Subject: Robots to carry shelf racks in our warehouses

We run goods-to-person warehouses and need a low-profile AGV that drives under a shelf rack, lifts it and carries it to the picker. We plan 1,500 a year and want to pay about 9,000 euros each, ex works.

A full rack weighs 600 kg and is about 1 m square. Its centre of gravity is up to 1 m above the floor and 50 mm off centre. Its flat underside is 295 to 305 mm above the floor, with 800 mm clear between the legs. The feet must rise at least 25 mm, within 5 s. The rack must be able to keep its heading while the robot turns, or make a quarter turn by itself within 3 s.

With a full rack we need 1.3 m/s, and a stop from full speed within 2 m. The robot must turn on the spot inside a 1,050 mm circle and weigh at most 160 kg. Floors are dry and dusty, with steps of up to 5 mm and waves of up to 8 mm.

Routes are marked by 60 mm code labels on the floor. Each rack has another in the middle of its underside, which must stay readable during the lift. Our charging posts serve 51.2 V batteries through two contacts, 54 mm apart and 78 mm above the floor. One charge should last an eight-hour shift, with the robot moving half the time and loaded for half of that. ISO 3691-4 applies.

The maker fabricates warehouse vehicles. Its largest machining table takes work of 1,000 by 800 mm, and two fitters build each robot by hand.

## Design

## What the rack demands

The lowest underside is at 295 mm, so I make the robot 275 mm high. From there a 60 mm stroke brings the pads to 335 mm and raises the highest rack by 30 mm. A body 702 mm wide leaves 49 mm to each leg. In plan it is a circle with two flats, so it turns within its own length of 950 mm.

The lift carries 600 kg and about 36 kg of its own moving parts: 6.2 kN. Robot and rack together weigh 744 kg, or 7.3 kN. The label under the rack has to be seen during the lift, so the robot's centre must stay open. That shapes the rest of the layout.

## Grip that grows with the load

Two driven wheels on the middle line let the robot spin on the spot. Sprung wheels are the usual choice. To grip under a full rack they would need about 1.5 kN each, 3 kN in all, and the empty robot weighs only 1.4 kN. The springs would lift it off its casters.

Instead, each wheel shares an unsprung rocker with the caster behind it. The pivot is 125 mm behind the wheel. With the casters trailing, the wheels take 278/403 × 177/302 = 40% of a centred load, full or empty. An 8 mm wave swings a rocker 2.2 degrees, or 2.3 with the casters turned forward, and its stops allow 3. The 20 mm pivot pin sees at most 4.2 kN, which is 7 MPa in double shear.

Pulling away at 0.5 m/s² takes 744 × 0.5 N plus about 146 N of rolling drag, 518 N in all. Two 750 W motors with 16:1 reducers give 36 Nm at each 200 mm wheel, or 720 N together.

At a friction of 0.4 the wheels could brake at 0.4 × 0.40 × 9.81 = 1.6 m/s². A tall, off-centre rack throws weight onto the front casters and cuts that to roughly 1 m/s². The motors could reach 1.96 m/s, but stopping from there would take 1.9 m plus 0.4 m of reaction. I limit the laden robot to 1.5 m/s, which needs 1.1 + 0.3 = 1.4 m.

## Lifting round an open centre

A single central screw would block the camera. A scissor lift lies too flat: with its arms at 10 degrees, the actuator must push 6.2/tan 10° = 35 kN. Three 25 × 5 ball screws on a 380 mm circle leave the middle free.

Three synchronised motors would cost more, so one roller chain links the screws to one 400 W motor through a 16:1 reducer. The screws need 6,200 × 0.005/(2π × 0.9) = 5.5 Nm together, or 0.38 Nm at the motor with the reducer's losses, and it gives 1.27 Nm. At 15 mm/s the stroke takes 4 s.

Three 25 mm columns in bronze bushes take side loads. Each screw stands in two angular contact bearings, back to back, because a hard stop can pull the rear screw upward. Hard stops stand 2 mm beyond each end of the stroke, and the drive limits the force to 12 kN.

## Turning the rack separately

The plate sits on a sealed slewing ring with a 220 mm bore, carried by the lifted drum. A full rack has an inertia of about 600 × (1² + 1²)/12 = 100 kg m², so 1 rad/s² takes 100 Nm. The second 400 W motor drives through 40:1 and a 24-tooth pinion on 144 teeth. The reducer's 40 Nm limits this to about 230 Nm at the plate. At 10 rpm, a quarter turn takes 2.6 s.

Two cameras stand on a fixed bridge in the middle, one looking down through a 120 mm opening and one up through the ring. Nothing electrical turns with the plate, so there is no slip ring.

## A base that keeps the screws upright

The screws and columns must stay parallel under load. A large cast base would need a costly mould and is outside the maker's trade. I use an 8 mm S355 plate, 918 by 690 mm, with laser-cut ribs that locate themselves by tenons. Welding distorts it, so the seats for bearing blocks, column feet and drive posts are milled afterwards in one set-up. The plate fits the maker's table. I estimate 0.2 mm of sag under a full rack, still to be measured.

## Castings, covers and sheet parts

Rockers, lifted drum and front caster pockets are A356 castings, since each joins holes and faces in several planes. The rocker is symmetrical about its parting plane, so one die serves both sides. The drum's lugs are cast solid under risers and then drilled.

At 1,500 a year, trimming formed covers by hand would load the fitters. The covers are moulded in ABS with 3.2 mm walls and 1 degree of draft. Flat and folded metal parts are laser cut and need no dies of their own. The lift plate is 10 mm aluminium at about 8 kg; steel would weigh nearly three times as much.

## Power, safety and cables

A 51.2 V, 30 Ah pack stands at the rear, beside the charging contacts. It feeds the drives through a fuse, a lockable isolator and a contactor. All consumers at rated power draw 54.5 A, under the 60 A fuse. With the wheel drives at their 25 A limits it would be 70.5 A, so a common limit must be set.

A safety controller watches two stop buttons, two contact edges and a front laser scanner. There is no rear scanner, which saves money. To go back, the robot turns round; it reverses only onto the charger, held to 0.03 m/s. With 0.2 s of reaction that takes 6 mm, but the contact edge stands only 3 mm proud. The limit must drop to 0.01 m/s, for 2 mm, and the edge must switch within the first millimetre. Seen from the front, power for the front drives follows the right rib, and the main signal loom the left. Leads to moving motors have slack loops, tied at both ends.

## Building and servicing it

The fitters start with the welded base, then add front casters, columns, screws and lift drive. The chain is closed with the three nuts level. Wheel modules are built on the bench, lowered in and pinned. Trays, cameras, electronics and battery follow, then the drum, rotation drive and slewing ring, and last the fascias, shell and plate.

For service, twelve screws free the plate and four more the shell. A plugged hole in the plate gives access to grease the gear, and four M8 threads take eye bolts for hoisting.

## Check against the brief

- Rack entry: met, with 20 mm above and 49 mm at each side.
- Feet raised 25 mm within 5 s: met, 30 mm at the highest rack, in 4 s.
- Quarter turn within 3 s: met by calculation, 2.6 s. The rack keeps its heading as long as the robot turns at no more than 10 rpm.
- Laden speed of 1.3 m/s: met, 1.5 m/s.
- Stop within 2 m: to be tested. I expect 1.4 m, but it depends on floor friction.
- Turning circle: met, 950 mm over contact edges and rear stop button.
- Mass: met by calculation, 144 kg.
- 600 kg on these floors: missed in the worst case. Four points carry the frame. If a twisted floor unloads one front caster during a hard stop, the other may see up to 4.6 kN, above its 300 kg rating. Before release, both front casters must give way to ones rated for at least 4,600/9.81 = 470 kg, with room made for them if they are larger. The model still has the 300 kg casters.
- Waves of 8 mm: not shown. They take up to 2.9 of 3 degrees on a twisted floor, and the last 0.1 is 0.13 mm at the heel stop, less than the base may warp in welding. The stops must be cut back. Steps of 5 mm on the 75 mm casters: missed from a standstill. The front pair needs 2.3 × 0.58 = 1.3 kN, and the wheels grip with 0.4 × 2.9 = 1.2 kN. Larger casters must be fitted, then tested.
- Labels and charging contacts: positions met, with the contacts 54 mm apart and 78 mm up; reading to be tested.
- Dust: wear of the open chain, gear and guide bushes is to be tested.
- Eight hours: to be tested. The pack allows 51.2 × 30/8 = 192 W on average, with little to spare. The average draw must still be summed, and the pack enlarged if it falls short.
- ISO 3691-4: to be assessed. The contact edges stand only 3 mm proud, so they protect only at a creep. The scanner can't see the rear corners of a turning rack, so their guarding must be settled too.
- Price: not costed. The single lift motor, shared rocker die, welded base and missing rear scanner serve it.

design.py (build123d, millimetres) builds the pieces and their assembly, and ends with product, the parts list, where each made piece names the folder of its shop programs. Its other words: bodies: what moves as one, the first standing still; joins: how the copies of a body hold; joints: a tree, each at 0 in the pose drawn; stops: copies that meet at the end of a range; couples: gears, screws, belts and cables; rolls: how it runs on the floor; order: each copy with the way it comes from, and how far; show: about six seconds of the product at work; along: threaded on before the wire is fixed; in_place: wound, tied or threaded where it sits; carries: the load of its use; yearly: how many are made in a year; spec: the ratings, loads, sizes and flows of such a product; drives: what moves each axis; tools: tool points with their payload; unit: two parts of one bought reducer or screw; harnesses: wires and cables with their ends, holds and runs, cut to length. Part 1 of 4:

FILE: design.py
"""Low-profile rack-lifting AGV for 600 kg. X across, Y along travel (button end at -Y), Z up from the floor."""
from functools import cache
from math import acos, asin, atan2, cos, degrees, dist, hypot, pi, radians, sin, sqrt, tan

from build123d import *


LENGTH, WIDTH, HEIGHT, CLEARANCE = 950, 702, 275, 25
SIDES = (-1, 1)

# Shell, fascias and sills
WALL, DRAFT, SEAM = 3.2, 1, 0.5
CORNER_R, SHUT_OFF = WALL / 2, 4  # inside corners, and the lean of edges along which the mould's halves shut on each other
GATE_RELIEF = (14, 0.8)  # in each sill, under the vestige of its fascia's gate
END_R, EDGE_R, WRAP_Y = 468, 10, 270
DOME_R, DOME_CENTRE = 360, (268, -90)
TROUGH_R, TROUGH_Z, OPENING_R = 324, 250, 272  # ledge under the plate
SHELL_SCREWS = [(s * x, y) for s in SIDES for x, y in ((258, -130), (153, 250))]
SILL_Z, FASCIA_Z, BROW_Z = 48, 178, 162
SLOT_X, SLOT_Z = 188, 136
LINER_T, LINER_LIP, LINER_BACK = 2, 3, ((26, 424), (148, 437), (170, 429), (189, 421))  # behind the slot
LENS_ANGLE, LENS_Z, LENS_TOP, LENS_FOOT, LENS_PROUD = 30.5, 160, 102, 86, 1
STRIP_R, STRIP_PITCH, STRIP_SIZE = 450, 70, (170, 30)  # LED board behind each lens
STRIP_SCREW_Z, LENS_FLANGE = 152, (50, 16, 2.5)
FASCIA_SCREW_X, FASCIA_SCREW_Z, FASCIA_SEAT_Y, FASCIA_BOSS_Y = 152, 62, 441, 425
TAB_X, TAB_Y = 324, 303  # fascia tabs on the trays
SILL_R, SILL_BACK_R, EDGE_Z, EDGE_ANGLE = 472, 461, 38, 43.5
SILL_SCREW_R, SILL_ANGLES, EDGE_LEAD = 448, (-37, -25, -11, 11, 25, 37), (14.5, 35)
STOP_AT, BUTTONS_AT, LAMP_AT = (405, -66.5), ((410, -55), (410, -48.5)), (372, -50)  # radius and bearing on the deck
STOP_HOLE, BUTTON_HOLE, LAMP_HOLE = 22.5, 19.25, 8.2  # stop buttons to IEC 60947-5-1
CUP_R, CUP_DEPTH, CUP_SLOPE, SEAT_DEPTH = 22, 14, 26, 0.6
REAR_STOP, RELEASE_AT, SOUNDER_AT = (20, 145), (26.5, 152), (31, 152)  # bearing and height on the rear fascia
ISOLATOR, ISOLATOR_R, ISOLATOR_ANGLE, KNOB_Z, KNOB_D, KNOB_WINDOW = (48, 44, 44), 440, -25, 21, 34, 42
CHARGE_Z, CHARGE_WINDOW = 78, (110, 40)
BASE_T, BASE_R, BASE_X = 8, 459, 345
BASE_Z = CLEARANCE + BASE_T
POCKET_Z, TRAY_T, DECK_Z = 107, 5, 129  # the rear decks clear the rockers
TRAY_Z = POCKET_Z + TRAY_T

# Lift plate
PLATE_R, PLATE_BORE, PLATE_T, PAD_T = 320, 210, 10, 6
PLATE_Z = HEIGHT - PAD_T - PLATE_T
EDGE_BREAK = 0.3  # chamfer on the open cut edges of lift plate, ring face and base plate
PADS, PAD_RADII, PAD_GAP = 8, (232, 317), 10
FACE_RADII, FACE_T, FACE_SCREW_R = (126, 230), 3, 140
PLUG_AT, PLUG_HOLE, PLUG_HEAD = (-195, 0), 30, 42
EYE_R = 212  # four M8 threads take DIN 580 eye bolts, to hoist the robot
WELL_R, WELL_TOP, WELL_LEDGE, WELL_FLOOR, WELL_WALL = 103, 266, 246, 204, 2.5
WINDOW_R, WINDOW_T, WINDOW_SCREW_R = 98, 3, 92
LIGHT_D, LIGHT_BORE, LIGHT_SCREW_R, LIGHT_PLUG_R, WELL_BOSS = 92, 36, 38, 37, 6  # LED rings round the cameras

# Chassis
RIB_T, RIB_H, RIB_DEEP, RIB_LOW, RIB_X, RIB_END = 8, 30, 45, 18, 126, 420  # under a full rack the base sags 0.2 mm, and no screw or column leans over 0.4 mrad
CROSS_YS, SIDE_RIB_Y, NOTCH_X, NOTCH_Y = (-100, 221), -190, 268, 90
BEAM_T, BEAM_LOW, BEAM_END, HALVING, WELD_PLAY = 12, 23, 312, 20, 0.3
TENON, LONG_TENONS, CROSS_TENONS, SIDE_TENONS, BEAM_TENONS = 30, (-380, -205, 0, 175, 380), (-70, 70), (165, 235), (-175, 175)
RIB_TIES, RIB_TIE_Z, CREST_TIE_Y = (-380, -290, -205, -135, -50, 50, 290, 380), 50, 150
FLOOR_WINDOW = 120
FRONT_CASTER, REAR_CASTER = (210, -300), (261, 280)
CASTER_D, CASTER_TRAIL, CASTER_H, CASTER_PLATE, CASTER_BOLT_PITCH = 75, 22, 96, (70, 84, 6), (52, 66)  # for floors with steps of 5 mm at most
POCKET_R, POCKET_WALL, POCKET_FOOT_R, POCKET_FOOT_T, POCKET_W, POCKET_PAD, POCKET_TRAY_PITCH = 68, 9, 94, 8, 90, (76, 90), 104
POCKET_LEAN = 3  # of the caster pocket's open sides, where the die's halves shut on each other
STOCK, CAST_DRAFT, GATE_FLAT = 1.5, 1.5, 3

# Drive modules
TRACK, WHEEL_D, WHEEL_W, TREAD_T = 600, 200, 50, 7
AXLE_Z, RIM_R = WHEEL_D / 2, WHEEL_D / 2 - TREAD_T
HUB_PILOT, HUB_PCD, HUB_BOSS_R, HUB_HALF = 31.5, 50, 34, 7  # bolt circle of ISO 9409-1-50
ROCKER_X, PIVOT_Y, PIVOT_Z, ROCK = REAR_CASTER[0], 125, 80, 3  # 3 degrees each way follow a hump or hollow of 10 mm
ROCKER_T, ROCKER_WEB, ROCKER_RING, ROCKER_RECESS, ROCKER_HUB, ROOT_R = 22, 12, 59, 53, (40, 56.5), 2
SOLE_W, SOLE_L, SOLE_TOP, TOE, HEEL = 76, 92, 110, (-12, 12), (180, 200)  # the caster's seat, and the two stops that meet the base
PIN_D, PIVOT_BUSH, PIVOT_FLANGE = 20, (23, 20), (30, 1.5)  # wrapped bush to ISO 3547
CHEEK_T, CHEEK_GAP, CHEEK_R, CHEEK_TAIL, CHEEK_TENON, KEEPER_PITCH, KEEPER_T = 12, 60, 20, 38, 20, 24, 4
PIN_L = CHEEK_GAP + 2 * CHEEK_T
MOTOR_TILT, WHEEL_SPIGOT, WHEEL_PCD, WHEEL_NECK, WHEEL_DEPTH = 22, 70, 88, 92, 54
WHEEL_OFFSET = TRACK / 2 - ROCKER_X + ROCKER_WEB / 2  # from the reducer's mounting face
WHEEL_RATIO, LIFT_RATIO, TURN_RATIO = 16, 16, 40
# Servo flanges of 80 and 60 mm; ends: where stator, brake and encoder end behind the flange
BIG = dict(side=80, pilot=70, pcd=90, screw=6, shaft=19, key=(6, 2.5), reach=35, ends=(95, 128, 152))
SMALL = dict(side=60, pilot=50, pcd=70, screw=5, shaft=14, key=(5, 2), reach=30, ends=(76, 105, 126))
MOTOR_FLANGE = 8

# Lift
STROKE, OVERRUN, LIFT_R, LEAD, SCREW_D, COLUMN_D = 60, 2, 190, 5, 25, 25  # the hard stops stand OVERRUN beyond each end of the stroke
SCREW_ANGLES, COLUMN_ANGLES = (90, 210, 330), (65, 115, 270)
NUT_D, NUT_FLANGE, NUT_FLANGE_T, NUT_FLATS, NUT_L, NUT_PCD, NUT_Z = 40, 62, 10, 48, 51, 51, 108  # DIN 69051 form B, 25 x 5
NUT_SEAT = NUT_D + 1  # each nut centres itself on its screw before it is tightened
BUSH_L, BUSH_BORE, SLEEVE_BORE, DOWEL = 47, COLUMN_D + 0.2, COLUMN_D + 0.1, (5, 24)  # the bush is B9 on an h6 column
SEAT_Z, SEAT_PLAY = BASE_Z - 1, 0.04  # the lift stands in sunk seats, milled in one set-up after welding
BLOCK_PLAY = 0.3  # of a bearing block in its seat; the ball nut's seat takes it up
FOOT_D, FOOT_T, FOOT_PCD, FOOT_FLOOR, FOOT_WALL, COLUMN_FOOT_H = 62, 9, 50, 10, 6, 29
COLUMN_TOP, SLEEVE_D, STOP_D, STOP_T = NUT_Z + BUSH_L + STROKE + OVERRUN, 32, 35, 6
BLOCK, BLOCK_CORNER, BLOCK_PITCH, BLOCK_WAY, BEARING = (50, 84, 33), 9, (34, 68), 30, (15, 35, 11)  # two 7202 bearings, back to back
CAP_SIDE, CAP_PITCH, CAP_T, CAP_Z = 46, 34, 5, BLOCK[2] + 0.3  # the outer rings stand proud of the block, so the cap clamps them at their least width
SPROCKET_Z, HUB_L, HUB_D, NOSE, KEY_BORE, KEY_W, KEY_L, KEY_TO = SEAT_Z + CAP_Z, 25, 36, (25, 7), 16, 5, 20, 10.3  # key to DIN 6885
CHAIN_PITCH, ROLLER_D, TOOTH_W, SPROCKET_TEETH, IDLER_TEETH, ROLLER_SEAT = 9.525, 6.35, 5.3, 19, 15, 3.25  # ISO 606 06B-1
CHAIN_Z, TOOTH_RELIEF = SPROCKET_Z + HUB_L - TOOTH_W / 2, (4.5, 1.2)
IDLERS, IDLER_W, TENSION, SPACER_D, SPACER_BORE = ((-122, -146), (-22, -146)), 9, (-3, 13), 14, 8.2  # the first idler's travel along X takes up 1% of wear
SLIDER_POSTS, SLIDER_END, SLIDER_W, JACK_AT, JACK_LUG_W = [(-165, -150), (-205, -150)], -228, 28, (-238, -150), 40
BRACKET_POSTS, DRIVE_POST_D = [(-95, -237), (-49, -237), (-63, -131)], 20
NIP_GAP, NIP_GUARD_T, NIP_PILLAR, NIP_PILLAR_PITCH, NIP_OPENING = 3, 6, 50, (150, 160), (180, 128)
HEAD_PILOT, HEAD_PCD, HEAD_COLLAR, HEAD_NECK, HEAD_DEPTH = 50, 70, 14, 66, 70  # 60 mm right-angle reducers
LIFT_FACE_Z, LIFT_BRACKET_T, WASHER_M8, WASHER_M6 = SPROCKET_Z + HUB_L + HEAD_COLLAR, 5, (16, 8.4, 1.6), (12, 6.4, 1.6)
LUG_Z, LUG_T, LUG_R, DRUM_R, DRUM_WALL, CARRIER_TOP, CARRIER_LID, CARRIER_BORE, SPIGOT_H = NUT_Z + NUT_FLANGE_T, 15, 32, 149, 12, 224, 16, 212, 3
HOOP_R, HOOP_FLATS, HOOP_FILLET = 168, 312, 4  # the hoop round the drum's foot keeps it round under the rack; its flats pass the wheel reducers
NUT_LUG_W, NUT_LUG_CORNER, GUSSET_T, GUSSET_H = 66, 6, 8, 75  # two gussets hold each ball nut's seat square to its screw

# Plate rotation
MODULE, GEAR_TEETH, PINION_TEETH, BACKLASH, PINION_ANGLE = 2.5, 144, 24, 0.15, -70
RACE_BORE, RACE_R, RACE_H, RACE_BOLT_R, GEAR_BOLT_R = 220, 143, 30, 125, 164
TURN_FACE_Z, TURN_PLATE_T, TURN_BOSS_R, TURN_BOSS_ANGLES, NECK_R, HOME_ANGLE = 211, 6, GEAR_BOLT_R, (-78, -63, -48), 145, -52
GUARD_R, GUARD_T, GUARD_H, GUARD_ARC = 41, 2, 38, 260  # round the pinion; it ends 3 mm from the gear and 4 mm under the plate

# Cameras and electrics
BRACKET_T, FASCIA_BRACKET_T, CAMERA_Z, CAMERA_SPAN, CAMERA_EARS, CAMERA_EAR_T = 3, 4, 159, 136, ((21, 7), (-21, -7)), 3
BATTERY, BATTERY_Y, BATTERY_TRAY_T, STRAP_T, STRAP_YS, STRAP_X = (232, 200, 172), 328, 2, 2, (248, 386), 134
BATTERY_TOP, FOAM, FOAM_GAP = BASE_Z + BATTERY_TRAY_T + BATTERY[2], (200, 25, 6), 4  # the foam is squeezed by a third
CHARGE_BLOCK, CHARGE_EAR, CHARGE_Y, CONTACT, CONTACT_X = (100, 20, 64), (132, 10), 443, (36, 58, 5), 27
CONTACT_HOLES, CONTACT_STUD = ((0, -10), (0, 10)), (0, 32)
BOARD_T, STANDOFF, LUG = 1.6, 8, 0.8
IO_BOARD, IO_AT, POWER_BOARD, POWER_AT, BOARD_EDGE = (150, 110), (-125, -338), (150, 98), (200, 314), 5
POWER_STUDS, STUD_SIDE, STUD_H = {"J1": (6, 31), "J2": (-60, 37), "J9": (-20, 27), "J10": (-20, 8)}, 10, 9.5  # the power board's M5 terminals, which come with their screws
# Bought boxes: width, length, height; each has an ear at both ends
DRIVE, COMPUTER, SAFETY, RADIO, CONVERTER, IMU, EAR = (60, 84, 30), (116, 96, 46), (44, 72, 48), (70, 26, 22), (50, 76, 26), (40, 26, 18), (10, 3.6)
CHOPPER, CHOPPER_AT = (50, 76, 40), (183, 192)
DRIVES_AT = (-305, -220), (-305, 180), (305, -170), (305, 180)  # lift, left wheel, plate, right wheel
COMPUTER_AT, SAFETY_AT, RADIO_AT, CONVERTER_AT, CONTACTOR_AT, IMU_AT = (130, -322), (-18, -324), (118, -406), (-232, 306), (-160, 318), (0, 92)
POST_D, DECK_POSTS = 16, ((325, 178), (184, 252), (175, 372))
SCANNER_Y, SCANNER_Z, LIMIT_Y = -400, 124, -233
LIMIT_SENSOR, LIMIT_PITCH, SENSE_GAP, FLAG_T, FLAG_H = (28, 12, 7), 16, 2, 1.5, 14


MIN_Z = (Align.CENTER, Align.CENTER, Align.MIN)
MAX_Z = (Align.CENTER, Align.CENTER, Align.MAX)
CUT = Mode.SUBTRACT
PITCH = {3: 0.5, 4: 0.7, 5: 0.8, 6: 1, 8: 1.25}
CLEAR = {3: 3.4, 4: 4.5, 5: 5.5, 6: 6.6, 8: 9}
SINK = 2.24  # head of an ISO 10642 screw, in diameters


def polar(r, angle, about=(0, 0)):
    return (about[0] + r * cos(radians(angle)), about[1] + r * sin(radians(angle)))


def ring(r, count, start=0, about=(0, 0)):
    return [polar(r, start + 360 * k / count, about) for k in range(count)]


def grid(dx, dy, about=(0, 0)):
    """Four points dx by dy apart, or two if one of the sizes is nought."""
    return sorted({(about[0] + sx * dx / 2, about[1] + sy * dy / 2) for sx in SIDES for sy in SIDES})


def placed(where, points):
    return [tuple((where * Pos(*p)).position)[:2] for p in points]


def lean(height, angle=DRAFT):
    return height * tan(radians(angle))


def level(z):
    return Plane.XY.offset(z)


def outline(points, plane=Plane.XY, radius=0):
    """A closed polygon, with all its corners rounded if a radius is given."""
    face = Face(Wire.make_polygon([(*p, 0) for p in points]))
    face = face if face.normal_at().Z > 0 else Face(Wire.make_polygon([(*p, 0) for p in points[::-1]]))
    return plane * (face.fillet_2d(radius, face.vertices()) if radius else face)


def rounded(corners, plane=Plane.XY):
    """A closed polygon; a corner's third number is its radius."""
    face = outline([corner[:2] for corner in corners])
    for x, y, radius in (corner for corner in corners if len(corner) == 3):
        face = face.fillet_2d(radius, [face.vertices().sort_by_distance((x, y, 0))[0]])
    return plane * face


def blend(before, corner, after, leg):
    """A round curve across a corner, from leg ahead of it to leg past it."""
    back, on = ((Vector(p) - corner).normalized() for p in (before, after))
    return Bezier(back * leg + corner, corner, on * leg + corner, weights=[1, sin(radians(back.get_angle(on) / 2)), 1])


def both_ways(half):
    """A symmetric outline from its right half."""
    return [*half, *((-x, y) for x, y in half[::-1])]


def turned(points):
    """A body of revolution about Z, from (radius, z) corners."""
    with BuildPart() as body:
        revolve(rounded(points, Plane.XZ), Axis.Z)
    return body.part


def rods(points, d, z0, z1, plane=Plane.XY):
    """Plain cylinders: pins to add or holes to cut."""
    return [plane * Solid.make_cylinder(d / 2, abs(z1 - z0), Plane((x, y, min(z0, z1)))) for x, y in points]


def cones(points, d0, d1, z0, z1, plane=Plane.XY):
    """Drafted bosses or cored holes, d0 across at z0 and d1 at z1 above it."""
    return [plane * Solid.make_cone(d0 / 2, d1 / 2, z1 - z0, Plane((x, y, z0))) for x, y in points]


def block(x0, x1, y0, y1, z0, z1):
    return Solid.make_box(abs(x1 - x0), abs(y1 - y0), abs(z1 - z0), Plane((min(x0, x1), min(y0, y1), min(z0, z1))))


def sunk(points, size, top, depth, plane=Plane.XY):
    """Countersunk clearance holes, down from the face at top."""
    r, head = CLEAR[size] / 2, SINK * size / 2
    hole = turned([(0, top), (head, top), (r, top - head + r), (r, top - depth), (0, top - depth)])
    return [plane * Pos(x, y) * hole for x, y in points]


def bent(path, t, width, plane=Plane.YZ):
    """A strip folded at right angles along its middle line, with an inside radius of one thickness."""
    with BuildPart() as strip:
        with BuildSketch(plane):
            with BuildLine():
                FilletPolyline(*path, radius=1.5 * t)
            trace(line_width=t)
        extrude(amount=width / 2, both=True)
    return strip.part


def hexagon(flats, z0, z1):
    return Solid.extrude(outline(ring(flats / sqrt(3), 6), level(z0)), (0, 0, z1 - z0))


def ear_holes(size, about=(0, 0)):
    return grid(size[0] - 12, size[1] + EAR[0], about)


def board_holes(size, about=(0, 0)):
    return grid(size[0] - 2 * BOARD_EDGE, size[1] - 2 * BOARD_EDGE, about)


def handed(side, points):
    return [(side * x, y) for x, y in points]


def around(centres, pattern):
    return [(x + u, y + v) for x, y in centres for u, v in pattern]


# ---------------------------------------------------------------- places and hole patterns

FACE_SCREWS, WINDOW_SCREWS, LIGHT_SCREWS = ring(FACE_SCREW_R, 8, 22.5), ring(WINDOW_SCREW_R, 6), ring(LIGHT_SCREW_R, 4, 45)
GEAR_BOLTS, RACE_BOLTS, EYES = ring(GEAR_BOLT_R, 12, 15), ring(RACE_BOLT_R, 12, 15), ring(EYE_R, 4, 67.5)
CASTERS, CASTER_BOLTS = [p for s in SIDES for p in handed(s, (FRONT_CASTER, REAR_CASTER))], grid(*CASTER_BOLT_PITCH)
POCKETS, SOLE_BOLTS = CASTERS[::2], around([(0, REAR_CASTER[1])], CASTER_BOLTS)
POCKET_BOLTS, POCKET_TRAY_HOLES = [polar(POCKET_FOOT_R - 8, a) for a in (70, 110, 250, 290)], grid(0, POCKET_TRAY_PITCH)
DECK_FEET, DRIVE_POSTS = [p for s in SIDES for p in handed(s, DECK_POSTS)], BRACKET_POSTS + SLIDER_POSTS
CHEEKS = around(grid(2 * ROCKER_X, 0, (0, PIVOT_Y)), grid(CHEEK_GAP + CHEEK_T, 0))
FOOT_BOLTS, NUT_BOLTS, HEAD_BOLTS = (ring(pcd / 2, 4, 45) for pcd in (FOOT_PCD, NUT_PCD, HEAD_PCD))
HUB_BOLTS, WHEEL_BOLTS = ring(HUB_PCD / 2, 8), ring(WHEEL_PCD / 2, 5)
AXLE, PIVOT, ROCKER_BOLTS = (0, AXLE_Z), (PIVOT_Y, PIVOT_Z), ring(WHEEL_PCD / 2, 5, MOTOR_TILT, (0, AXLE_Z))  # seen from the side
SCREWS, COLUMNS = [polar(LIFT_R, a) for a in SCREW_ANGLES], [polar(LIFT_R, a) for a in COLUMN_ANGLES]
LUGS = [Rot(0, 0, a) * Pos(LIFT_R, 0, NUT_Z) for a in SCREW_ANGLES + COLUMN_ANGLES]
LUG_BOLTS = [p for lug in LUGS for p in placed(lug, NUT_BOLTS)]
DOWELS = [polar(LIFT_R - NUT_PCD / 2, a) for a in SCREW_ANGLES]  # each enters a spare hole of its ball nut's flange
BLOCKS, BLOCK_BOLTS, CAP_BOLTS = [Pos(x, y, SEAT_Z) * Rot(0, 0, 90 * (y > 0)) for x, y in SCREWS], grid(*BLOCK_PITCH), grid(CAP_PITCH, CAP_PITCH)
PINION_AT = polar(MODULE * (GEAR_TEETH + PINION_TEETH) / 2, PINION_ANGLE)
LIFT_DRIVE_AT, HOME_AT = (-PINION_AT[0], PINION_AT[1]), polar(hypot(*PLUG_AT), HOME_ANGLE)
TURN_BOSSES = [polar(TURN_BOSS_R, a) for a in TURN_BOSS_ANGLES]
NIP_PILLARS = grid(*NIP_PILLAR_PITCH)
CAMERA_FEET = grid(CAMERA_SPAN + 32, 46)
SILL_SCREWS = [polar(SILL_SCREW_R, a + end) for end in (-90, 90) for a in SILL_ANGLES]
FASCIA_BRACKETS = [Rot(0, 0, end) * Pos(s * FASCIA_SCREW_X, -FASCIA_BOSS_Y, BASE_Z) for end in (0, 180) for s in SIDES]
ANGLE_FEET = grid(14, 0, (0, 19))  # in the foot of each small angle bracket
SCANNER_BRACKET, LIMIT_BRACKET = Pos(0, SCANNER_Y, TRAY_Z), Pos(0, LIMIT_Y, TRAY_Z) * Rot(0, 0, 180)
SCANNER_HOLES = grid(40, 0, (0, SCANNER_Z + 6 - TRAY_Z))
LIMIT_ZS = [LUG_Z + LUG_T + 2, LUG_Z + LUG_T + FLAG_H + STROKE - 1]  # the flag's edge covers a sensor's middle at each end of the stroke
LIMIT_HOLES = [p for z in LIMIT_ZS for p in grid(LIMIT_PITCH, 0, (0, z - TRAY_Z))]
CHARGE_FEET, CONTACTS = grid(CHARGE_EAR[0] - 16, 0), grid(2 * CONTACT_X, 0, (0, CHARGE_Z - BASE_Z))
DRIVES = [Pos(x, y, TRAY_Z) * Rot(0, 0, 180) if y < 0 else Pos(x, y, DECK_Z) for x, y in DRIVES_AT]
BRAKE_CHOPPER, MAIN_SWITCH = Pos(*CHOPPER_AT, BASE_Z) * Rot(0, 0, 90), Rot(0, 0, ISOLATOR_ANGLE) * Pos(0, ISOLATOR_R, DECK_Z)
CONTACTOR_FEET, ISOLATOR_FEET = grid(0, 56), grid(ISOLATOR[0] + EAR[0], 0)
IO_HOLES = board_holes(IO_BOARD) + grid(0, IO_BOARD[1] - 2 * BOARD_EDGE)
POWER_HOLES = board_holes(POWER_BOARD) + grid(0, POWER_BOARD[1] - 2 * BOARD_EDGE)
# Harnesses come up through ways in the trays, and are tied to posts and to bars between two holes
TRAY_EDGE, DECK_EDGE, WAY_DEPTH, WAY_XS = 233, 222, 22, (-116, 44, 116)
TRAY_BARS, DECK_BARS, BUS_BARS = [(x, -269) for x in (15, -60, -150)], [(x, 249) for x in (208, 257)], [(x, 235) for x in (176, 232)]
TIE_POSTS, TIE_POST_H = [(x, -TRAY_EDGE - WAY_DEPTH - 4) for x in WAY_XS] + grid(2 * STRAP_X, 0, (0, DECK_EDGE + 4)), 15

PIVOTS = [Plane((s * ROCKER_X, PIVOT_Y, PIVOT_Z), (0, 1, 0), (s, 0, 0)).location for s in SIDES]
AXLES = [Plane((s * (TRACK / 2 - WHEEL_OFFSET), 0, AXLE_Z), (0, *polar(1, MOTOR_TILT)), (s, 0, 0)).location for s in SIDES]
WHEELS = [axle * Pos(0, 0, WHEEL_OFFSET) for axle in AXLES]
WHEEL_INPUT = Plane((WHEEL_NECK, 0, -WHEEL_DEPTH), (0, 0, 1), (-1, 0, 0))
HEAD_INPUT = Plane((HEAD_NECK, 0, -HEAD_DEPTH), (0, -1, 0), (-1, 0, 0))
LIFT_HEAD, TURN_HEAD = Pos(*LIFT_DRIVE_AT, LIFT_FACE_Z) * Rot(0, 180, 0), Pos(*PINION_AT, TURN_FACE_Z)
WHEEL_MOTORS = [axle * WHEEL_INPUT.location for axle in AXLES]
SMALL_MOTORS = [LIFT_HEAD * HEAD_INPUT.location, TURN_HEAD * HEAD_INPUT.location * Rot(0, 0, 180)]


# ---------------------------------------------------------------- covers

def side_x(z):
    return WIDTH / 2 - lean(z - CLEARANCE)


def dome_z(r, inset=0):
    return DOME_CENTRE[1] + sqrt((DOME_R - inset) ** 2 - (r - DOME_CENTRE[0]) ** 2)


def on_deck(r, bearing):
    """A frame on the deck, its Z square to the dome."""
    return Rot(0, 0, bearing) * Pos(r, 0, dome_z(r)) * Rot(0, degrees(asin((r - DOME_CENTRE[0]) / DOME_R)), 0)


def on_fascia(bearing, z):
    """A frame on a fascia, its Z square to the wall."""
    return Rot(0, 0, bearing) * Plane.XZ.offset(END_R).location * Pos(0, z)


def stop_cup(inset):
    """The hollow round a stop button, from which its head stands 7 mm proud."""
    r, deep = CUP_R + inset * 0.65, CUP_DEPTH + inset
    return turned([(0, -deep), (r, -deep, CORNER_R + inset), (r + lean(deep + 2, CUP_SLOPE), 2), (0, 2)])


def cup_rim(part, frame):
    """The edges in which the back of a stop button's cup meets the wall."""
    local = lambda edge: Plane(frame).to_local_coords(edge @ 0.5)
    return [e for e in part.edges().filter_by(GeomType.BSPLINE) if abs(local(e).length - CUP_R - WALL - lean(CUP_DEPTH - WALL, CUP_SLOPE)) < 2]


def bezel_seat(hole, inset):
    """A flat seat for bezel and nut."""
    seat, deep = hole + 5 + 2 * inset, SEAT_DEPTH + inset
    return cones([(0, 0)], seat, seat + 6, -deep, 3 - deep)[0]


@cache
def shell_body(inset):
    """The domed drum with two flats: the shell's outside at inset 0, its room at WALL."""
    shoulder = dome_z(END_R, inset)
    foot, rim = END_R - inset + lean(FASCIA_Z - CLEARANCE), END_R - inset - lean(shoulder - FASCIA_Z)
    lip, floor = TROUGH_R + inset, TROUGH_Z + WALL - inset
    root, crest = (lip - 0.5, floor), (lip, dome_z(lip, inset))
    with BuildPart() as body:
        with BuildSketch(Plane.XZ):
            with BuildLine():
                cove = blend((0, floor), root, crest, CORNER_R + inset)
                brink = blend(root, crest, (lip + CORNER_R, dome_z(lip + CORNER_R, inset)), CORNER_R)
                Line(cove @ 1, brink @ 0)
                Polyline(cove @ 0, (0, floor), (0, CLEARANCE), (foot, CLEARANCE), (rim, dome_z(rim, inset)))
                RadiusArc((rim, dome_z(rim, inset)), brink @ 1, inset - DOME_R)
            make_face()
        revolve(axis=Axis.Z)
        flats = outline(both_ways([(side_x(z) - inset, z) for z in (0, HEIGHT)]), Plane.XZ)
        extrude(flats, LENGTH, both=True, mode=Mode.INTERSECT)
        fillet([e for e in body.edges() if (e @ 0.5).Z > SILL_Z and hypot((e @ 0.5).X, (e @ 0.5).Y) > lip + 5], EDGE_R - inset)
        add(on_deck(*STOP_AT) * stop_cup(inset), mode=CUT)
        if inset == WALL:
            fillet(cup_rim(body.part, on_deck(*STOP_AT)), CORNER_R)
        for at, d in (*((at, BUTTON_HOLE) for at in BUTTONS_AT), (LAMP_AT, LAMP_HOLE)):
            add(on_deck(*at) * bezel_seat(d, inset), mode=CUT)
    return body.part


def lens_x(along):
    """Where a point of the lens, so far from its middle, lies across the robot."""
    return END_R * sin(radians(LENS_ANGLE) + asin(along / END_R))


@cache
def shell_notches():
    """What the fascias, lenses and scanner slot take out of the shell's skirt."""
    top, reach = FASCIA_Z + SEAM, LENGTH / 2 - WRAP_Y + 10
    brow = [(WIDTH, 0), (WIDTH, top), (lens_x(-LENS_TOP) - 3, top), (lens_x(-LENS_TOP) - 4, BROW_Z)]
    with BuildPart() as notches:
        extrude(outline(both_ways(brow), Plane.XZ.offset(WRAP_Y - SEAM)), reach)
        add(block(-WIDTH, WIDTH, WRAP_Y - SEAM, WRAP_Y + reach, 0, top))
    return notches.part


@cache
def shell_moulding():
    with BuildPart() as shell:
        add(shell_body(0))
        add(shell_body(WALL), mode=CUT)
        add(shell_notches(), mode=CUT)
        add(rods([(0, 0)], 2 * OPENING_R, TROUGH_Z - 1, HEIGHT) + rods(SHELL_SCREWS, 6, TROUGH_Z - 1, HEIGHT), mode=CUT)
    return shell.part


def make_shell():
    with BuildPart() as shell:
        add(shell_moulding())
        for at, d in ((STOP_AT, STOP_HOLE), *((at, BUTTON_HOLE) for at in BUTTONS_AT), (LAMP_AT, LAMP_HOLE)):
            add(rods([(0, 0)], d, -20, 1, Plane(on_deck(*at))), mode=CUT)
    return shell.part


@cache
def fascia_body(inset, draft=DRAFT):
    """The button end in plan; the returns onto the sides lean with the shell and have draft along Y. More draft swings them about their middle."""
    with BuildPart() as body:
        Cylinder(END_R - inset, FASCIA_Z + 40, align=MIN_Z)
        split(bisect_by=Plane.XZ.offset(WRAP_Y))
        for s in SIDES:
            split(bisect_by=Plane((s * (side_x(0) - inset + lean(20, draft - DRAFT)), -WRAP_Y, 0), z_dir=(-s, lean(1, draft), -lean(1))))
        fillet([e for e in body.edges() if abs((e % 0.5).Z) > 0.9 and (e @ 0.5).Y < -WRAP_Y - 5], EDGE_R - inset)
    return body.part


def fascia_blank(top_edge, tray_z):
    """The curved wall under the given top edge, with two screw bosses below and two slotted tabs that lie on the tray."""
    screws = grid(2 * FASCIA_SCREW_X, 0, (0, FASCIA_SCREW_Z))
    with BuildPart() as inside:
        add(cones(screws, 10, 11.5, FASCIA_BOSS_Y, END_R, Plane.XZ) + cones(screws, 14, 15, FASCIA_SEAT_Y - WALL, END_R, Plane.XZ))
        with BuildSketch(Plane.XZ.offset(TAB_Y - 9)):
            with Locations(*grid(2 * TAB_X, 0, (0, tray_z + 1))):
                Rectangle(20, 1.8)
        extrude(amount=60, taper=-0.55)
        for s in SIDES:
            extrude(outline([(s * TAB_X + x, y) for x, y in both_ways([(2.5, 20 - TAB_Y), (2.2, -2.5 - TAB_Y)])], level(tray_z - 1), 2), 4, mode=CUT)
        add(fascia_body(WALL / 2), mode=Mode.INTERSECT)
    with BuildPart() as fascia:
        add(fascia_body(0))
        add(fascia_body(WALL), mode=CUT)
        extrude(outline(both_ways([(WIDTH, SILL_Z), (WIDTH, FASCIA_Z), *top_edge]), Plane.XZ), LENGTH, mode=Mode.INTERSECT)
        add(inside.part)
        add(cones(screws, 4.9, 4.5, FASCIA_BOSS_Y, FASCIA_SEAT_Y, Plane.XZ) + cones(screws, 8.6, 9.6, FASCIA_SEAT_Y, END_R, Plane.XZ), mode=CUT)
    return fascia.part


def make_front_fascia():
    return fascia_blank([(lens_x(LENS_TOP) + SEAM, FASCIA_Z), (lens_x(LENS_FOOT) + SEAM, LENS_Z), (SLOT_X, LENS_Z), (SLOT_X, SLOT_Z)], TRAY_Z)


def make_slot_liner():
    """A floor with a bonding lip, and a back wall on each side of the scanner's head."""
    low, high, (gap, _), (end, _) = SLOT_Z - LINER_T, BROW_Z + 2, LINER_BACK[0], LINER_BACK[-1]
    plan = lambda back, wide: both_ways([*((x, back - y) for x, y in LINER_BACK), (end + wide, -END_R - 10)])
    nose, lip = END_R - WALL, END_R - WALL - LINER_T
    with BuildPart() as room:
        add(Solid.extrude(outline(plan(0, 80), level(SLOT_Z), LINER_T), (0, lean(30), 30)))
        fillet(room.edges().group_by(Axis.Z)[0], LINER_T / 2)
    with BuildPart() as liner:
        extrude(outline(plan(LINER_T + 0.3, 0), level(low)), high - low, taper=0.6)
        add(room.part, mode=CUT)
        add(turned([(lip, low - LINER_LIP), (END_R, low - LINER_LIP), (END_R, SLOT_Z), (lip - LINER_T, SLOT_Z), (lip - LINER_T, low), (lip, low, LINER_T / 2)]) & block(-end, end, -END_R, 0, 0, low))
        Cylinder(nose, HEIGHT, align=MIN_Z, mode=Mode.INTERSECT)
        with BuildSketch(level(high)):
            with Locations((0, SCANNER_Y)):
                SlotCenterToCenter(56, 2 * gap + 1, rotation=90)
        extrude(amount=low - high, taper=0.6, mode=CUT)
    return liner.part


REAR_CONTROLS = (REAR_STOP, STOP_HOLE, CUP_DEPTH), (RELEASE_AT, BUTTON_HOLE, SEAT_DEPTH), (SOUNDER_AT, STOP_HOLE, SEAT_DEPTH)


def rear_seats(inset):
    return [on_fascia(*REAR_STOP) * stop_cup(inset), *(on_fascia(*at) * bezel_seat(d + 2, inset) for at, d, _ in REAR_CONTROLS[1:])]


@cache
def rear_moulding():
    # Openings for the charger and the isolator's knob, and seats for the second stop button, the brake release and the sounder
    with BuildPart() as fascia:
        add(fascia_blank([], DECK_Z))
        add([seat & fascia_body(WALL / 2) for seat in rear_seats(WALL)])
        fillet(cup_rim(fascia.part, on_fascia(*REAR_STOP)), CORNER_R)
        add(rear_seats(0), mode=CUT)
        with BuildSketch(Plane.XZ.offset(WRAP_Y)):
            with Locations((0, CHARGE_Z)):
                RectangleRounded(*CHARGE_WINDOW, 8)
            with Locations(((END_R - WALL / 2) * sin(radians(ISOLATOR_ANGLE)), DECK_Z + KNOB_Z)):
                Circle(KNOB_WINDOW / 2)
        extrude(amount=END_R, mode=CUT)
    return fascia.part


def make_rear_fascia():
    with BuildPart() as fascia:
        add(rear_moulding())
        for at, d, _ in REAR_CONTROLS:
            add(rods([(0, 0)], d, -20, 1, Plane(on_fascia(*at))), mode=CUT)
    return fascia.part


@cache
def sill_body(inset):
    with BuildPart() as body:
        add(cones([(0, 0)], 2 * (SILL_R - inset), 2 * (SILL_R - inset - lean(SILL_Z - inset - CLEARANCE)), CLEARANCE, SILL_Z - inset))
        flats = outline(both_ways([(side_x(z) - inset, z) for z in (0, HEIGHT)]), Plane.XZ.offset(WRAP_Y))
        extrude(flats, END_R, mode=Mode.INTERSECT)
        fillet([e for e in body.edges() if abs((e % 0.5).Z) > 0.9 and (e @ 0.5).Y < -WRAP_Y - 5], EDGE_R - inset)
    return body.part


def end_arc(section, angle, flare):
    """A (radius, z) section swept so many degrees to each side of the button end's middle; its ends spread downward by flare."""
    with BuildPart() as arc:
        revolve(outline(section, Plane.XZ.rotated((0, 0, -91 - angle))), Axis.Z, 2 * angle + 2)
        for s in SIDES:
            split(bisect_by=Plane((0, 0, EDGE_Z), z_dir=(*polar(-s, s * angle), -lean(1, flare))))
    return arc.part


EDGE_LEADS = [Plane(Rot(0, 0, s * EDGE_LEAD[0]) * Plane((0, -SILL_BACK_R - 2.6, EDGE_LEAD[1]), (1, 0, 0), (0, 1, 0)).location) for s in SIDES]


@cache
def sill_moulding():
    back, slope = SILL_BACK_R, lean(SILL_Z - CLEARANCE)
    with BuildPart() as middle:
        add(cones([(0, 0)], 2 * back, 2 * (back + slope), CLEARANCE, SILL_Z))
        Box(WIDTH - 24, LENGTH, HEIGHT, mode=Mode.INTERSECT)
    with BuildPart() as room:
        add(sill_body(WALL))
        fillet(room.edges().group_by(Axis.Z)[-1].sort_by(Axis.Y)[:-1], CORNER_R)
    with BuildPart() as sill:
        add(sill_body(0))
        add(room.part, mode=CUT)
        add(end_arc([(back, 0), (LENGTH, 0), (LENGTH, EDGE_Z), (back, EDGE_Z)], EDGE_ANGLE, SHUT_OFF), mode=CUT)  # rebate for the contact edge
        add(end_arc([(back - 2, CLEARANCE), (back + 2.4, CLEARANCE), (back + 2.4 + lean(SILL_Z - 1 - CLEARANCE), SILL_Z - 1), (back - 2, SILL_Z - 1)], EDGE_ANGLE + 1, -SHUT_OFF))
        add(middle.part, mode=CUT)
        add(block(-GATE_RELIEF[0] / 2, GATE_RELIEF[0] / 2, 0.4 - END_R, 0, SILL_Z - GATE_RELIEF[1], SILL_Z), mode=CUT)
        with BuildSketch(level(BASE_Z)):
            with Locations(*(Rot(0, 0, angle - 90) * Pos(SILL_SCREW_R, 0) for angle in SILL_ANGLES)):
                add(outline([(-7, -7), (back + 1.5 - SILL_SCREW_R, -12), (back + 1.5 - SILL_SCREW_R, 12), (-7, 7)], radius=1))
                Circle(CLEAR[4] / 2, mode=CUT)
        extrude(amount=WALL)
        for z, low, high in ((SILL_Z - WALL, back + 2, back + WALL), (BASE_Z + WALL, back, back + 1), (BASE_Z, back, back + 1)):  # roots of the back wall and the tabs
            fillet([e for e in sill.edges().filter_by_position(Axis.Z, z - 0.1, z + 0.1).filter_by(GeomType.CIRCLE) if low < e.radius < high], CORNER_R)
    return sill.part


def make_sill():
    with BuildPart() as sill:
        add(sill_moulding())
        add([hole for lead in EDGE_LEADS for hole in rods([(0, 0)], 5, -1, 4, lead)], mode=CUT)
    return sill.part


def make_contact_edge():
    back, nose, high = SILL_BACK_R + 2.4, LENGTH / 2, EDGE_Z - CLEARANCE
    with BuildPart() as edge:
        with BuildSketch(Plane.XZ.rotated((0, 0, -89.9 - EDGE_ANGLE))) as section:
            add(outline([(back, CLEARANCE), (nose, CLEARANCE), (nose, EDGE_Z), (back + lean(high), EDGE_Z)]))
            fillet(section.vertices().group_by(Axis.X)[-1], 4)
        revolve(axis=Axis.Z, revolution_arc=2 * EDGE_ANGLE - 0.2)
    return edge.part


def lens_band(r0, r1, half_outline, draft=0):
    with BuildPart() as band:
        extrude(outline(both_ways(half_outline), Plane.XZ.offset(STRIP_R)), 25, taper=draft)
        Cylinder(r1, HEIGHT, align=MIN_Z, mode=Mode.INTERSECT)
        Cylinder(r0, HEIGHT, align=MIN_Z, mode=CUT)
    return band.part


def make_light_lens():
    inner, bosses = END_R - WALL, grid(STRIP_PITCH, 0, (0, STRIP_SCREW_Z))
    half, drop, thick = LENS_FLANGE
    with BuildPart() as lens:
        add(lens_band(inner, END_R + LENS_PROUD, [(LENS_FOOT, LENS_Z), (LENS_TOP, FASCIA_Z)], 0.6))
        add(lens_band(inner - thick, inner, [(half, LENS_Z - drop), (half, LENS_Z + thick)]))  # bonding flange
        root = sqrt((inner - 1.2) ** 2 - (STRIP_PITCH / 2) ** 2)
        add(cones(bosses, 6, 6.4, STRIP_R, root, Plane.XZ))
        add(cones(bosses, 2.5, 2.25, STRIP_R, root - 1, Plane.XZ), mode=CUT)
    return lens.part


# ---------------------------------------------------------------- lift plate and camera well

def open_edges(plate, least):
    """A flat plate's outline and its openings wider than least, on both sides."""
    return [edge for face in plate.faces().filter_by(Plane.XY) for rim in face.wires() if rim.length > pi * least for edge in rim.edges()]


def lift_blank():
    with BuildPart() as blank:
        with BuildSketch():
            Circle(PLATE_R)
            Circle(PLATE_BORE / 2, mode=CUT)
            with Locations(PLUG_AT):
                Circle(PLUG_HOLE / 2, mode=CUT)
        extrude(amount=PLATE_T)
    return blank.part


def make_lift_plate():
    with BuildPart() as plate:
        add(lift_blank())
        chamfer(open_edges(plate, PLUG_HOLE - 1), EDGE_BREAK)
        add(sunk(GEAR_BOLTS, 8, PLATE_T, PLATE_T) + rods(FACE_SCREWS, 3, 0, PLATE_T) + rods(EYES, 8, 0, PLATE_T), mode=CUT)
    return plate.part


def make_ring_face():
    with BuildPart() as face:
        with BuildSketch():
            Circle(FACE_RADII[1])
            Circle(FACE_RADII[0], mode=CUT)
            with Locations(*GEAR_BOLTS):
                Circle(9.5, mode=CUT)
            with Locations(*EYES):
                Circle(CLEAR[8] / 2, mode=CUT)
            with Locations(PLUG_AT):
                Circle(PLUG_HEAD / 2 + 0.5, mode=CUT)
        extrude(amount=FACE_T)
        add(sunk(FACE_SCREWS, 3, FACE_T, FACE_T), mode=CUT)
    return face.part


def make_pad():
    with BuildPart() as pad:
        with BuildSketch() as sector:
            Circle(PAD_RADII[1])
            Circle(PAD_RADII[0], mode=CUT)
            tip = (0, PAD_GAP / 2 / sin(pi / PADS))
            add(outline([tip, polar(WIDTH, 90 - 180 / PADS, tip), polar(WIDTH, 90 + 180 / PADS, tip)]), mode=Mode.INTERSECT)
            fillet(sector.vertices(), 4)
        extrude(amount=PAD_T)
    return pad.part


def make_grease_plug():
    r, head = PLUG_HOLE / 2, PLUG_HEAD / 2
    barbs = [p for z in (-2, -5) for p in ((r, z), (r + 0.4, z), (r, z - 2))]
    return turned([(0, 2.5), (head - 1, 2.5), (head, 1.5), (head, 0), (r, 0), *barbs, (r - 1, -8), (r - 2.5, -8), (r - 2.5, 0), (0, 0)])


def make_camera_well():
    w, floor, ledge = WELL_WALL, WELL_FLOOR, WELL_LEDGE
    inner, outer = w / 2, 1.5 * w
    with BuildPart() as well:
        add(turned([(16, floor), (59.4, floor, outer), (85.4, ledge - w, inner), (WELL_R - 1.3, ledge - w, outer), (WELL_R, WELL_TOP),
                    (WELL_R - w, WELL_TOP), (WINDOW_R + 1.4, ledge, inner), (84, ledge, outer), (58, floor + w, inner), (16, floor + w)]))
        add(cones(WINDOW_SCREWS, 6, 6.4, ledge - 9, ledge - w) + cones(LIGHT_SCREWS, 7.4, 7, floor + w, floor + WELL_BOSS))
        add(rods(WINDOW_SCREWS, 2.3, ledge - 9, ledge) + rods(LIGHT_SCREWS, CLEAR[3], floor, ledge) + rods([(-LIGHT_PLUG_R, 0)], 16, floor, ledge), mode=CUT)
    return well.part


def make_camera_window():
    with BuildPart() as window:
        with BuildSketch():
            Circle(WINDOW_R)
            with Locations(*WINDOW_SCREWS):
                Circle(CLEAR[3] / 2, mode=CUT)
        extrude(amount=WINDOW_T)
    return window.part


# ---------------------------------------------------------------- chassis

def base_threads():
    """The base plate's tapped holes by size."""
    return {
        6: around(POCKETS, POCKET_BOLTS) + around(COLUMNS, FOOT_BOLTS) + [p for b in BLOCKS for p in placed(b, BLOCK_BOLTS)],
        5: CAMERA_FEET + around([(0, CHARGE_Y)], CHARGE_FEET),
        4: SILL_SCREWS + [p for b in FASCIA_BRACKETS for p in placed(b, ANGLE_FEET)] + ear_holes(IMU, IMU_AT) + placed(BRAKE_CHOPPER, ear_holes(CHOPPER)),
        3: NIP_PILLARS,
    }


UNDERSIDE = Plane.XY.rotated((180, 0, 0))
POST_HOLES = {size: [(x, -y) for x, y in points] for size, points in ((5, SHELL_SCREWS + DECK_FEET), (6, DRIVE_POSTS))}  # seen from below


def base_blank():
    with BuildPart() as blank:
        with BuildSketch(level(CLEARANCE)):
            Circle(BASE_R)
            Rectangle(2 * BASE_X, LENGTH, mode=Mode.INTERSECT)
            RectangleRounded(FLOOR_WINDOW, FLOOR_WINDOW, 10, mode=CUT)
            with Locations(*grid(2 * BASE_X, 0)):
                RectangleRounded(2 * (BASE_X - NOTCH_X), 2 * NOTCH_Y, 10, mode=CUT)
            with Locations(*CASTERS):
                Circle(POCKET_R, mode=CUT)
            with Locations(JACK_AT, *((s * RIB_X, y) for s in SIDES for y in LONG_TENONS)):
                Rectangle(RIB_T + WELD_PLAY, TENON + WELD_PLAY, mode=CUT)
            with Locations(*((x, y) for y in CROSS_YS for x in CROSS_TENONS), *((s * x, SIDE_RIB_Y) for s in SIDES for x in SIDE_TENONS)):
                Rectangle(TENON + WELD_PLAY, RIB_T + WELD_PLAY, mode=CUT)
            with Locations(*((x, PIVOT_Y) for x in BEAM_TENONS)):
                Rectangle(TENON + WELD_PLAY, BEAM_T + WELD_PLAY, mode=CUT)
            with Locations(*around(CHEEKS, [(0, KEEPER_PITCH)])):
                Rectangle(CHEEK_T + WELD_PLAY, CHEEK_TENON + WELD_PLAY, mode=CUT)
        extrude(amount=BASE_T)
    return blank.part


def make_base_plate():
    with BuildPart() as base:
        add(base_blank())
        chamfer(open_edges(base, TENON), EDGE_BREAK)  # the tenons' slots stay square, for welding
        add([hole for size, points in base_threads().items() for hole in rods(points, size, CLEARANCE, BASE_Z)], mode=CUT)
        add([hole for size, points in POST_HOLES.items() for hole in sunk(points, size, -CLEARANCE, BASE_T, UNDERSIDE)], mode=CUT)
        with BuildSketch(level(SEAT_Z)):
            with Locations(*COLUMNS):
                Circle((FOOT_D + SEAT_PLAY) / 2)
            with Locations(*DRIVE_POSTS):
                Circle((DRIVE_POST_D + SEAT_PLAY) / 2)
            with Locations(*(Pos(0, 0, -SEAT_Z) * b for b in BLOCKS)):
                RectangleRounded(BLOCK[0] + BLOCK_PLAY, BLOCK[1] + BLOCK_PLAY, BLOCK_CORNER - 1)
        extrude(amount=BASE_Z - SEAT_Z, mode=CUT)
    return base.part


def rib(edge, tenons, holes=(), slots=(), t=RIB_T):
    """A rib lying flat: X along it, Y up from the base plate. A hole is (x, y, diameter), a halving slot (x, width, from, to)."""
    with BuildPart() as bar:
        with BuildSketch(level(-t / 2)):
            add(outline(edge))
            with Locations(*((x, 0) for x in tenons)):
                Rectangle(TENON, 2 * (BASE_T - 1))
            for x, y, d in holes:
                with Locations((x, y)):
                    Circle(d / 2, mode=CUT)
            for x, width, low, high in slots:
                with Locations((x, (low + high) / 2)):
                    Rectangle(width + WELD_PLAY, high - low + WELD_PLAY, mode=CUT)
        extrude(amount=t)
    return bar.part


def make_long_rib():
    tail = [(RIB_END, 0), (RIB_END, 16), (RIB_END - 16, RIB_H)]
    edge = [*tail, (270, RIB_H), (170, RIB_DEEP), (-80, RIB_DEEP), (-180, RIB_H), *handed(-1, tail[::-1])]
    ties = [*((y, RIB_TIE_Z - BASE_Z, RIB_T) for y in RIB_TIES), (CREST_TIE_Y, RIB_DEEP - 13, RIB_T)]
    return rib(edge, LONG_TENONS, ties, [(PIVOT_Y, BEAM_T, HALVING, RIB_DEEP)])


def make_cross_rib():
    end = RIB_X - RIB_T / 2  # the harnesses pass over its lowered ends
    return rib(both_ways([(end, 0), (end, RIB_LOW), (end - 20, RIB_LOW), (end - 44, RIB_DEEP)]), CROSS_TENONS)


def make_pivot_beam():
    """It takes the lift's load out to the rockers; its ends pass under their hubs, and its shoulders stop the pins."""
    shoulder = ROCKER_X - PIN_L / 2 - WELD_PLAY / 2
    edge = both_ways([(BEAM_END, 0), (BEAM_END, BEAM_LOW), (shoulder, BEAM_LOW), (shoulder, RIB_DEEP)])
    return rib(edge, BEAM_TENONS, slots=[(s * RIB_X, RIB_T, 0, HALVING) for s in SIDES], t=BEAM_T)


PIN_H, JACK_H = PIVOT_Z - BASE_Z, LIFT_FACE_Z - LIFT_BRACKET_T / 2 - BASE_Z

def make_pivot_cheek():
    """It straddles the beam; each pair is reamed H7 in line after welding."""
    with BuildPart() as cheek:
        with BuildSketch(level(-CHEEK_T / 2)) as plan:
            add(outline([(-CHEEK_R, 0), (CHEEK_TAIL, 0), (CHEEK_TAIL, PIN_H + CHEEK_R), (-CHEEK_R, PIN_H + CHEEK_R)]))
            fillet(plan.vertices().group_by(Axis.Y)[-1], CHEEK_R)
            with Locations((KEEPER_PITCH, 0)):
                Rectangle(CHEEK_TENON, 2 * (BASE_T - 1))
            Rectangle(BEAM_T + WELD_PLAY, 2 * BEAM_LOW + WELD_PLAY, mode=CUT)
        extrude(amount=CHEEK_T)
        add(rods([(0, PIN_H)], PIN_D, -CHEEK_T, CHEEK_T) + rods([(KEEPER_PITCH, PIN_H)], 8, -CHEEK_T, CHEEK_T), mode=CUT)
    return cheek.part


def make_jack_lug():
    return rib(both_ways([(JACK_LUG_W / 2, 0), (RIB_T, JACK_H + RIB_T)]), [0], [(0, JACK_H, 5)])


def make_side_rib():
    root = RIB_X + RIB_T / 2
    return rib([(root, 0), (NOTCH_X - 6, 0), (NOTCH_X - 6, 16), (NOTCH_X - 22, RIB_H), (root, RIB_H)], SIDE_TENONS)


@cache
def pocket_body():
    """The solid hat, cut to width, from which a caster pocket is hollowed."""
    foot, wall = BASE_Z + POCKET_FOOT_T, POCKET_R + POCKET_WALL
    with BuildPart() as hat:
        with BuildSketch(Plane.XZ) as section:
            add(outline([(0, BASE_Z - STOCK), (POCKET_FOOT_R, BASE_Z - STOCK), (POCKET_FOOT_R - 0.5, foot), (wall, foot), (wall - lean(POCKET_Z - foot, 2), POCKET_Z), (0, POCKET_Z)]))
            fillet([v for v in section.vertices() if 0 < v.X <= wall], 3)
        revolve(axis=Axis.Z)
        extrude(outline(both_ways([(POCKET_W / 2, CLEARANCE), (POCKET_W / 2 - lean(100, POCKET_LEAN), CLEARANCE + 100)]), Plane.XZ), 100, both=True, mode=Mode.INTERSECT)
    return hat.part


@cache
def pocket_casting():
    with BuildPart() as room:
        add(cones([(0, 0)], 2 * POCKET_R, 2 * (POCKET_R - lean(CASTER_H - BASE_Z, 2)), BASE_Z - STOCK, CASTER_H + 1))
        fillet(room.edges().sort_by(Axis.Z)[-1], 4)
    with BuildPart() as casting:
        add(pocket_body())
        add(room.part, mode=CUT)
        with BuildSketch(level(CASTER_H + 1)):
            RectangleRounded(*POCKET_PAD, 10)
        extrude(amount=-1 - STOCK)
        fillet(casting.faces().filter_by(Plane.XY).sort_by(Axis.Z)[-2].inner_wires()[0].edges(), 1.5)
    return casting.part


def make_caster_pocket():
    with BuildPart() as pocket:
        add(pocket_casting())
        add(block(-POCKET_W, POCKET_W, GATE_FLAT - POCKET_FOOT_R, POCKET_FOOT_R - GATE_FLAT, BASE_Z, HEIGHT), mode=Mode.INTERSECT)
        add(rods([(0, 0)], 2 * POCKET_R - 20, BASE_Z, CASTER_H), mode=CUT)
        add(rods(POCKET_BOLTS, CLEAR[6], 0, POCKET_Z) + rods(CASTER_BOLTS, 8, 0, POCKET_Z) + rods(POCKET_TRAY_HOLES, 5, 0, POCKET_Z), mode=CUT)
    return pocket.part


def make_caster_plate():
    under = CASTER_H - CASTER_PLATE[2]
    with BuildPart() as plate:
        with BuildSketch(level(under)):
            RectangleRounded(*CASTER_PLATE[:2], 8)
            with Locations(*CASTER_BOLTS):
                Circle(CLEAR[8] / 2, mode=CUT)
        extrude(amount=CASTER_PLATE[2])
        add(turned([(0, under), (22, under), (22, under - 4), (26, under - 4), (26, under - 8), (0, under - 8)]))
    return plate.part


def make_caster_fork():
    top, r = CASTER_H - CASTER_PLATE[2], CASTER_D / 2
    with BuildPart() as fork:
        add(turned([(0, top - 8.03), (26.03, top - 8.03), (26.03, top - 3.97), (22.03, top - 3.97), (22.03, top - 1), (32, top - 1), (32, top - 10), (29, top - 13), (0, top - 13)]))
        with BuildSketch(Plane.YZ):
            add(outline([(-26, top - 12), (28, top - 12), (CASTER_TRAIL + 15, r - 13), (CASTER_TRAIL - 12, r - 13)]))
            with Locations((CASTER_TRAIL, r)):
                Circle(6.03, mode=CUT)
        extrude(amount=5, both=True)
    return fork.part


def make_caster_wheels():
    r = CASTER_D / 2
    half = [(6, 5.1), (11, 5.1), (11, 6), (r - 2, 6), (r, 8), (r, 23), (r - 3, 26), (r - 9, 26), (r - 10, 23), (9, 23), (9, 26), (0, 26)]
    return turned([*half, *((x, -z) for x, z in half[::-1])])


# ---------------------------------------------------------------- servo motors and reducers

def motor_section(size):
    """A motor's square, its corners relieved for the flange screws."""
    with BuildSketch() as section:
        Rectangle(size["side"], size["side"])
        with PolarLocations(size["pcd"] / 2 + 7, 4, 45, rotate=False):
            RectangleRounded(2 * size["screw"] + 10, 2 * size["screw"] + 10, size["screw"], mode=CUT)
    return section.sketch


def lead_exit(size, stage):
    """Where the power lead (stage 0) or the lead of brake and encoder (stage 1) leaves a motor, and which way."""
    side, ends = size["side"], size["ends"]
    if size is BIG:
        return Plane((side / 2 + 9 - 1.5 * stage, 10 - 20 * stage, 3 - ends[0] - 22 * stage), (0, 1, 0), (0, 0, -1))
    return Plane((side / 2 + 14, 0, 12 - ends[stage]), (0, 0, 1), (1, 0, 0))


def gland(size, stage):
    return lead_exit(size, stage) * (block(-7, 7, -9.5, 5, -16, 0) if size is BIG else block(-8, 8, -6, 6, -15, 0))


def stator(size):
    side, end = size["side"], size["ends"][0]
    with BuildPart() as case:
        with BuildSketch():
            RectangleRounded(side, side, 4)
            with PolarLocations(size["pcd"] / 2, 4, 45):
                Circle(CLEAR[size["screw"]] / 2, mode=CUT)
        extrude(amount=-MOTOR_FLANGE)
        extrude(motor_section(size), -end)
        add([*rods([(0, 0)], size["pilot"] - 0.03, 0, 3), gland(size, 0)])
        add(rods([(0, 0)], size["shaft"] + 0.06, -end, 3) + rods([(0, 0)], side * 0.55 + 1, 11.9 - end, -15.9), mode=CUT)
    return case.part


def rotor(size):
    r, drum, (a, b, c), (key, proud) = size["shaft"] / 2, size["side"] * 0.275, size["ends"], size["key"]
    with BuildPart() as shaft:  # keyed shaft, magnet drum, brake disc and code disc
        add(turned([(0, size["reach"]), (r - 0.5, size["reach"]), (r, size["reach"] - 0.5), (r, -16), (drum, -16), (drum, 12 - a), (r, 12 - a), (r, -a - 4), (drum + 3, -a - 4), (drum + 3, -a - 8),
                    (4, -a - 8), (4, -b - 6), (15, -b - 6), (15, -b - 8), (0, -b - 8)]))
        add(block(0, r + proud, -key / 2, key / 2, 8, size["reach"] - 2))
    return shaft.part


def brake(size):
    a, b, c = size["ends"]
    with BuildPart() as case:
        extrude(level(-a) * motor_section(size), a - b)
        add(gland(size, 1))
        add(rods([(0, 0)], size["side"] * 0.55 + 8, -a, -a - 8.3) + rods([(0, 0)], 10, -a, -b), mode=CUT)
    return case.part


def encoder(size):
    a, b, c = size["ends"]
    with BuildPart() as cap:
        extrude(level(-b) * motor_section(size), b - c)
        add(rods([(0, 0)], size["side"] - 14, -b, 4 - c), mode=CUT)
    return cap.part


def input_hub(size, length, play=0):
    """A reducer's keyed hub and bevel pinion, along the motor's shaft; with play, the room for it."""
    r, end = size["shaft"] / 2 + 8 + play, size["reach"] + 4 + play
    return turned([(0, 5 - play), (r, 5 - play), (r, end), (7 + play, end), (7 + play, length - 9 - play), (12 + play, length - 9 - play), (8 + play, length + play), (0, length + play)])


def reducer_input(size, length):
    key, proud = size["key"]
    with BuildPart() as hub:
        add(input_hub(size, length))
        add([*rods([(0, 0)], size["shaft"], 0, size["reach"] + 1), block(0, size["shaft"] / 2 + proud + 0.3, -key / 2, key / 2, 0, size["reach"] + 1)], mode=CUT)
    return hub.part


def motor_seat(size, length, plane):
    """What a motor and the input hub take out of a reducer's neck."""
    return [plane * input_hub(size, length, 0.04), *rods([(0, 0)], size["pilot"], 0, 5, plane), *rods(ring(size["pcd"] / 2, 4, 45), size["screw"], 0, 15, plane)]


def wheel_output(play=0):
    face = WHEEL_OFFSET - HUB_HALF
    return turned([(0, face + 6), (HUB_PILOT / 2 - 0.6, face + 6), (HUB_PILOT / 2 - 0.015, face + 5.4), (HUB_PILOT / 2 - 0.015, face), (31.5, face), (31.5, 15), (25 + play, 15), (25 + play, play - 6), (34 + play, play - 6),
                   (34 + play, -26 - play), (15 + play, -26 - play), (15 + play, -WHEEL_DEPTH - 14 - play), (0, -WHEEL_DEPTH - 14 - play)])


def make_wheel_reducer():
    with BuildPart() as case:
        add(turned([(0, 14), (WHEEL_SPIGOT / 2 - 1, 14), (WHEEL_SPIGOT / 2 - 0.015, 13), (WHEEL_SPIGOT / 2 - 0.015, 0), (52, 0), (52, -15), (0, -15)]))
        extrude(outline(ring(46, 8, 22.5), level(-WHEEL_DEPTH - 20)), WHEEL_DEPTH + 10)
        with BuildSketch(WHEEL_INPUT):
            RectangleRounded(BIG["side"], BIG["side"], 4)
        extrude(amount=18)
        add(rods([(0, 0)], BIG["side"] - 6, 18, WHEEL_NECK - 20, WHEEL_INPUT))
        add([wheel_output(0.03), *motor_seat(BIG, WHEEL_NECK - 16, WHEEL_INPUT), *rods(WHEEL_BOLTS, 6, -14.5, 0)], mode=CUT)
    return case.part


def make_wheel_flange():
    face = WHEEL_OFFSET - HUB_HALF
    with BuildPart() as flange:
        add(wheel_output())
        add(rods(HUB_BOLTS, 6, face - 14, face), mode=CUT)
    return flange.part


def head_output(play=0):
    end, r = HEAD_COLLAR + HUB_L - 1, KEY_BORE / 2 - 0.01
    return turned([(0, end), (r - 0.5, end), (r, end - 0.5), (r, HEAD_COLLAR), (10 + play, HEAD_COLLAR), (10 + play, play - 18), (22 + play, play - 18), (22 + play, -42 - play), (8 + play, -42 - play), (8 + play, -HEAD_DEPTH - 15 - play), (0, -HEAD_DEPTH - 15 - play)])


@cache
def make_angle_reducer():
    side = SMALL["side"]
    with BuildPart() as case:
        with BuildSketch():
            RectangleRounded(side, side, 4)
        extrude(amount=-15)
        add(rods([(0, 0)], side - 2, -HEAD_DEPTH, 0) + rods([(0, 0)], HEAD_PILOT - 0.03, 0, 3))
        with BuildSketch(HEAD_INPUT):
            RectangleRounded(side, side, 4)
        extrude(amount=18)
        add(rods([(0, 0)], side - 6, 0, HEAD_NECK, HEAD_INPUT))
        with BuildSketch(level(-HEAD_DEPTH)):
            RectangleRounded(side, side, 10)
        extrude(amount=side / 2, both=True)
        add([head_output(0.03), *motor_seat(SMALL, HEAD_NECK - 9, HEAD_INPUT), *rods(HEAD_BOLTS, 5, -13, 0)], mode=CUT)
    return case.part
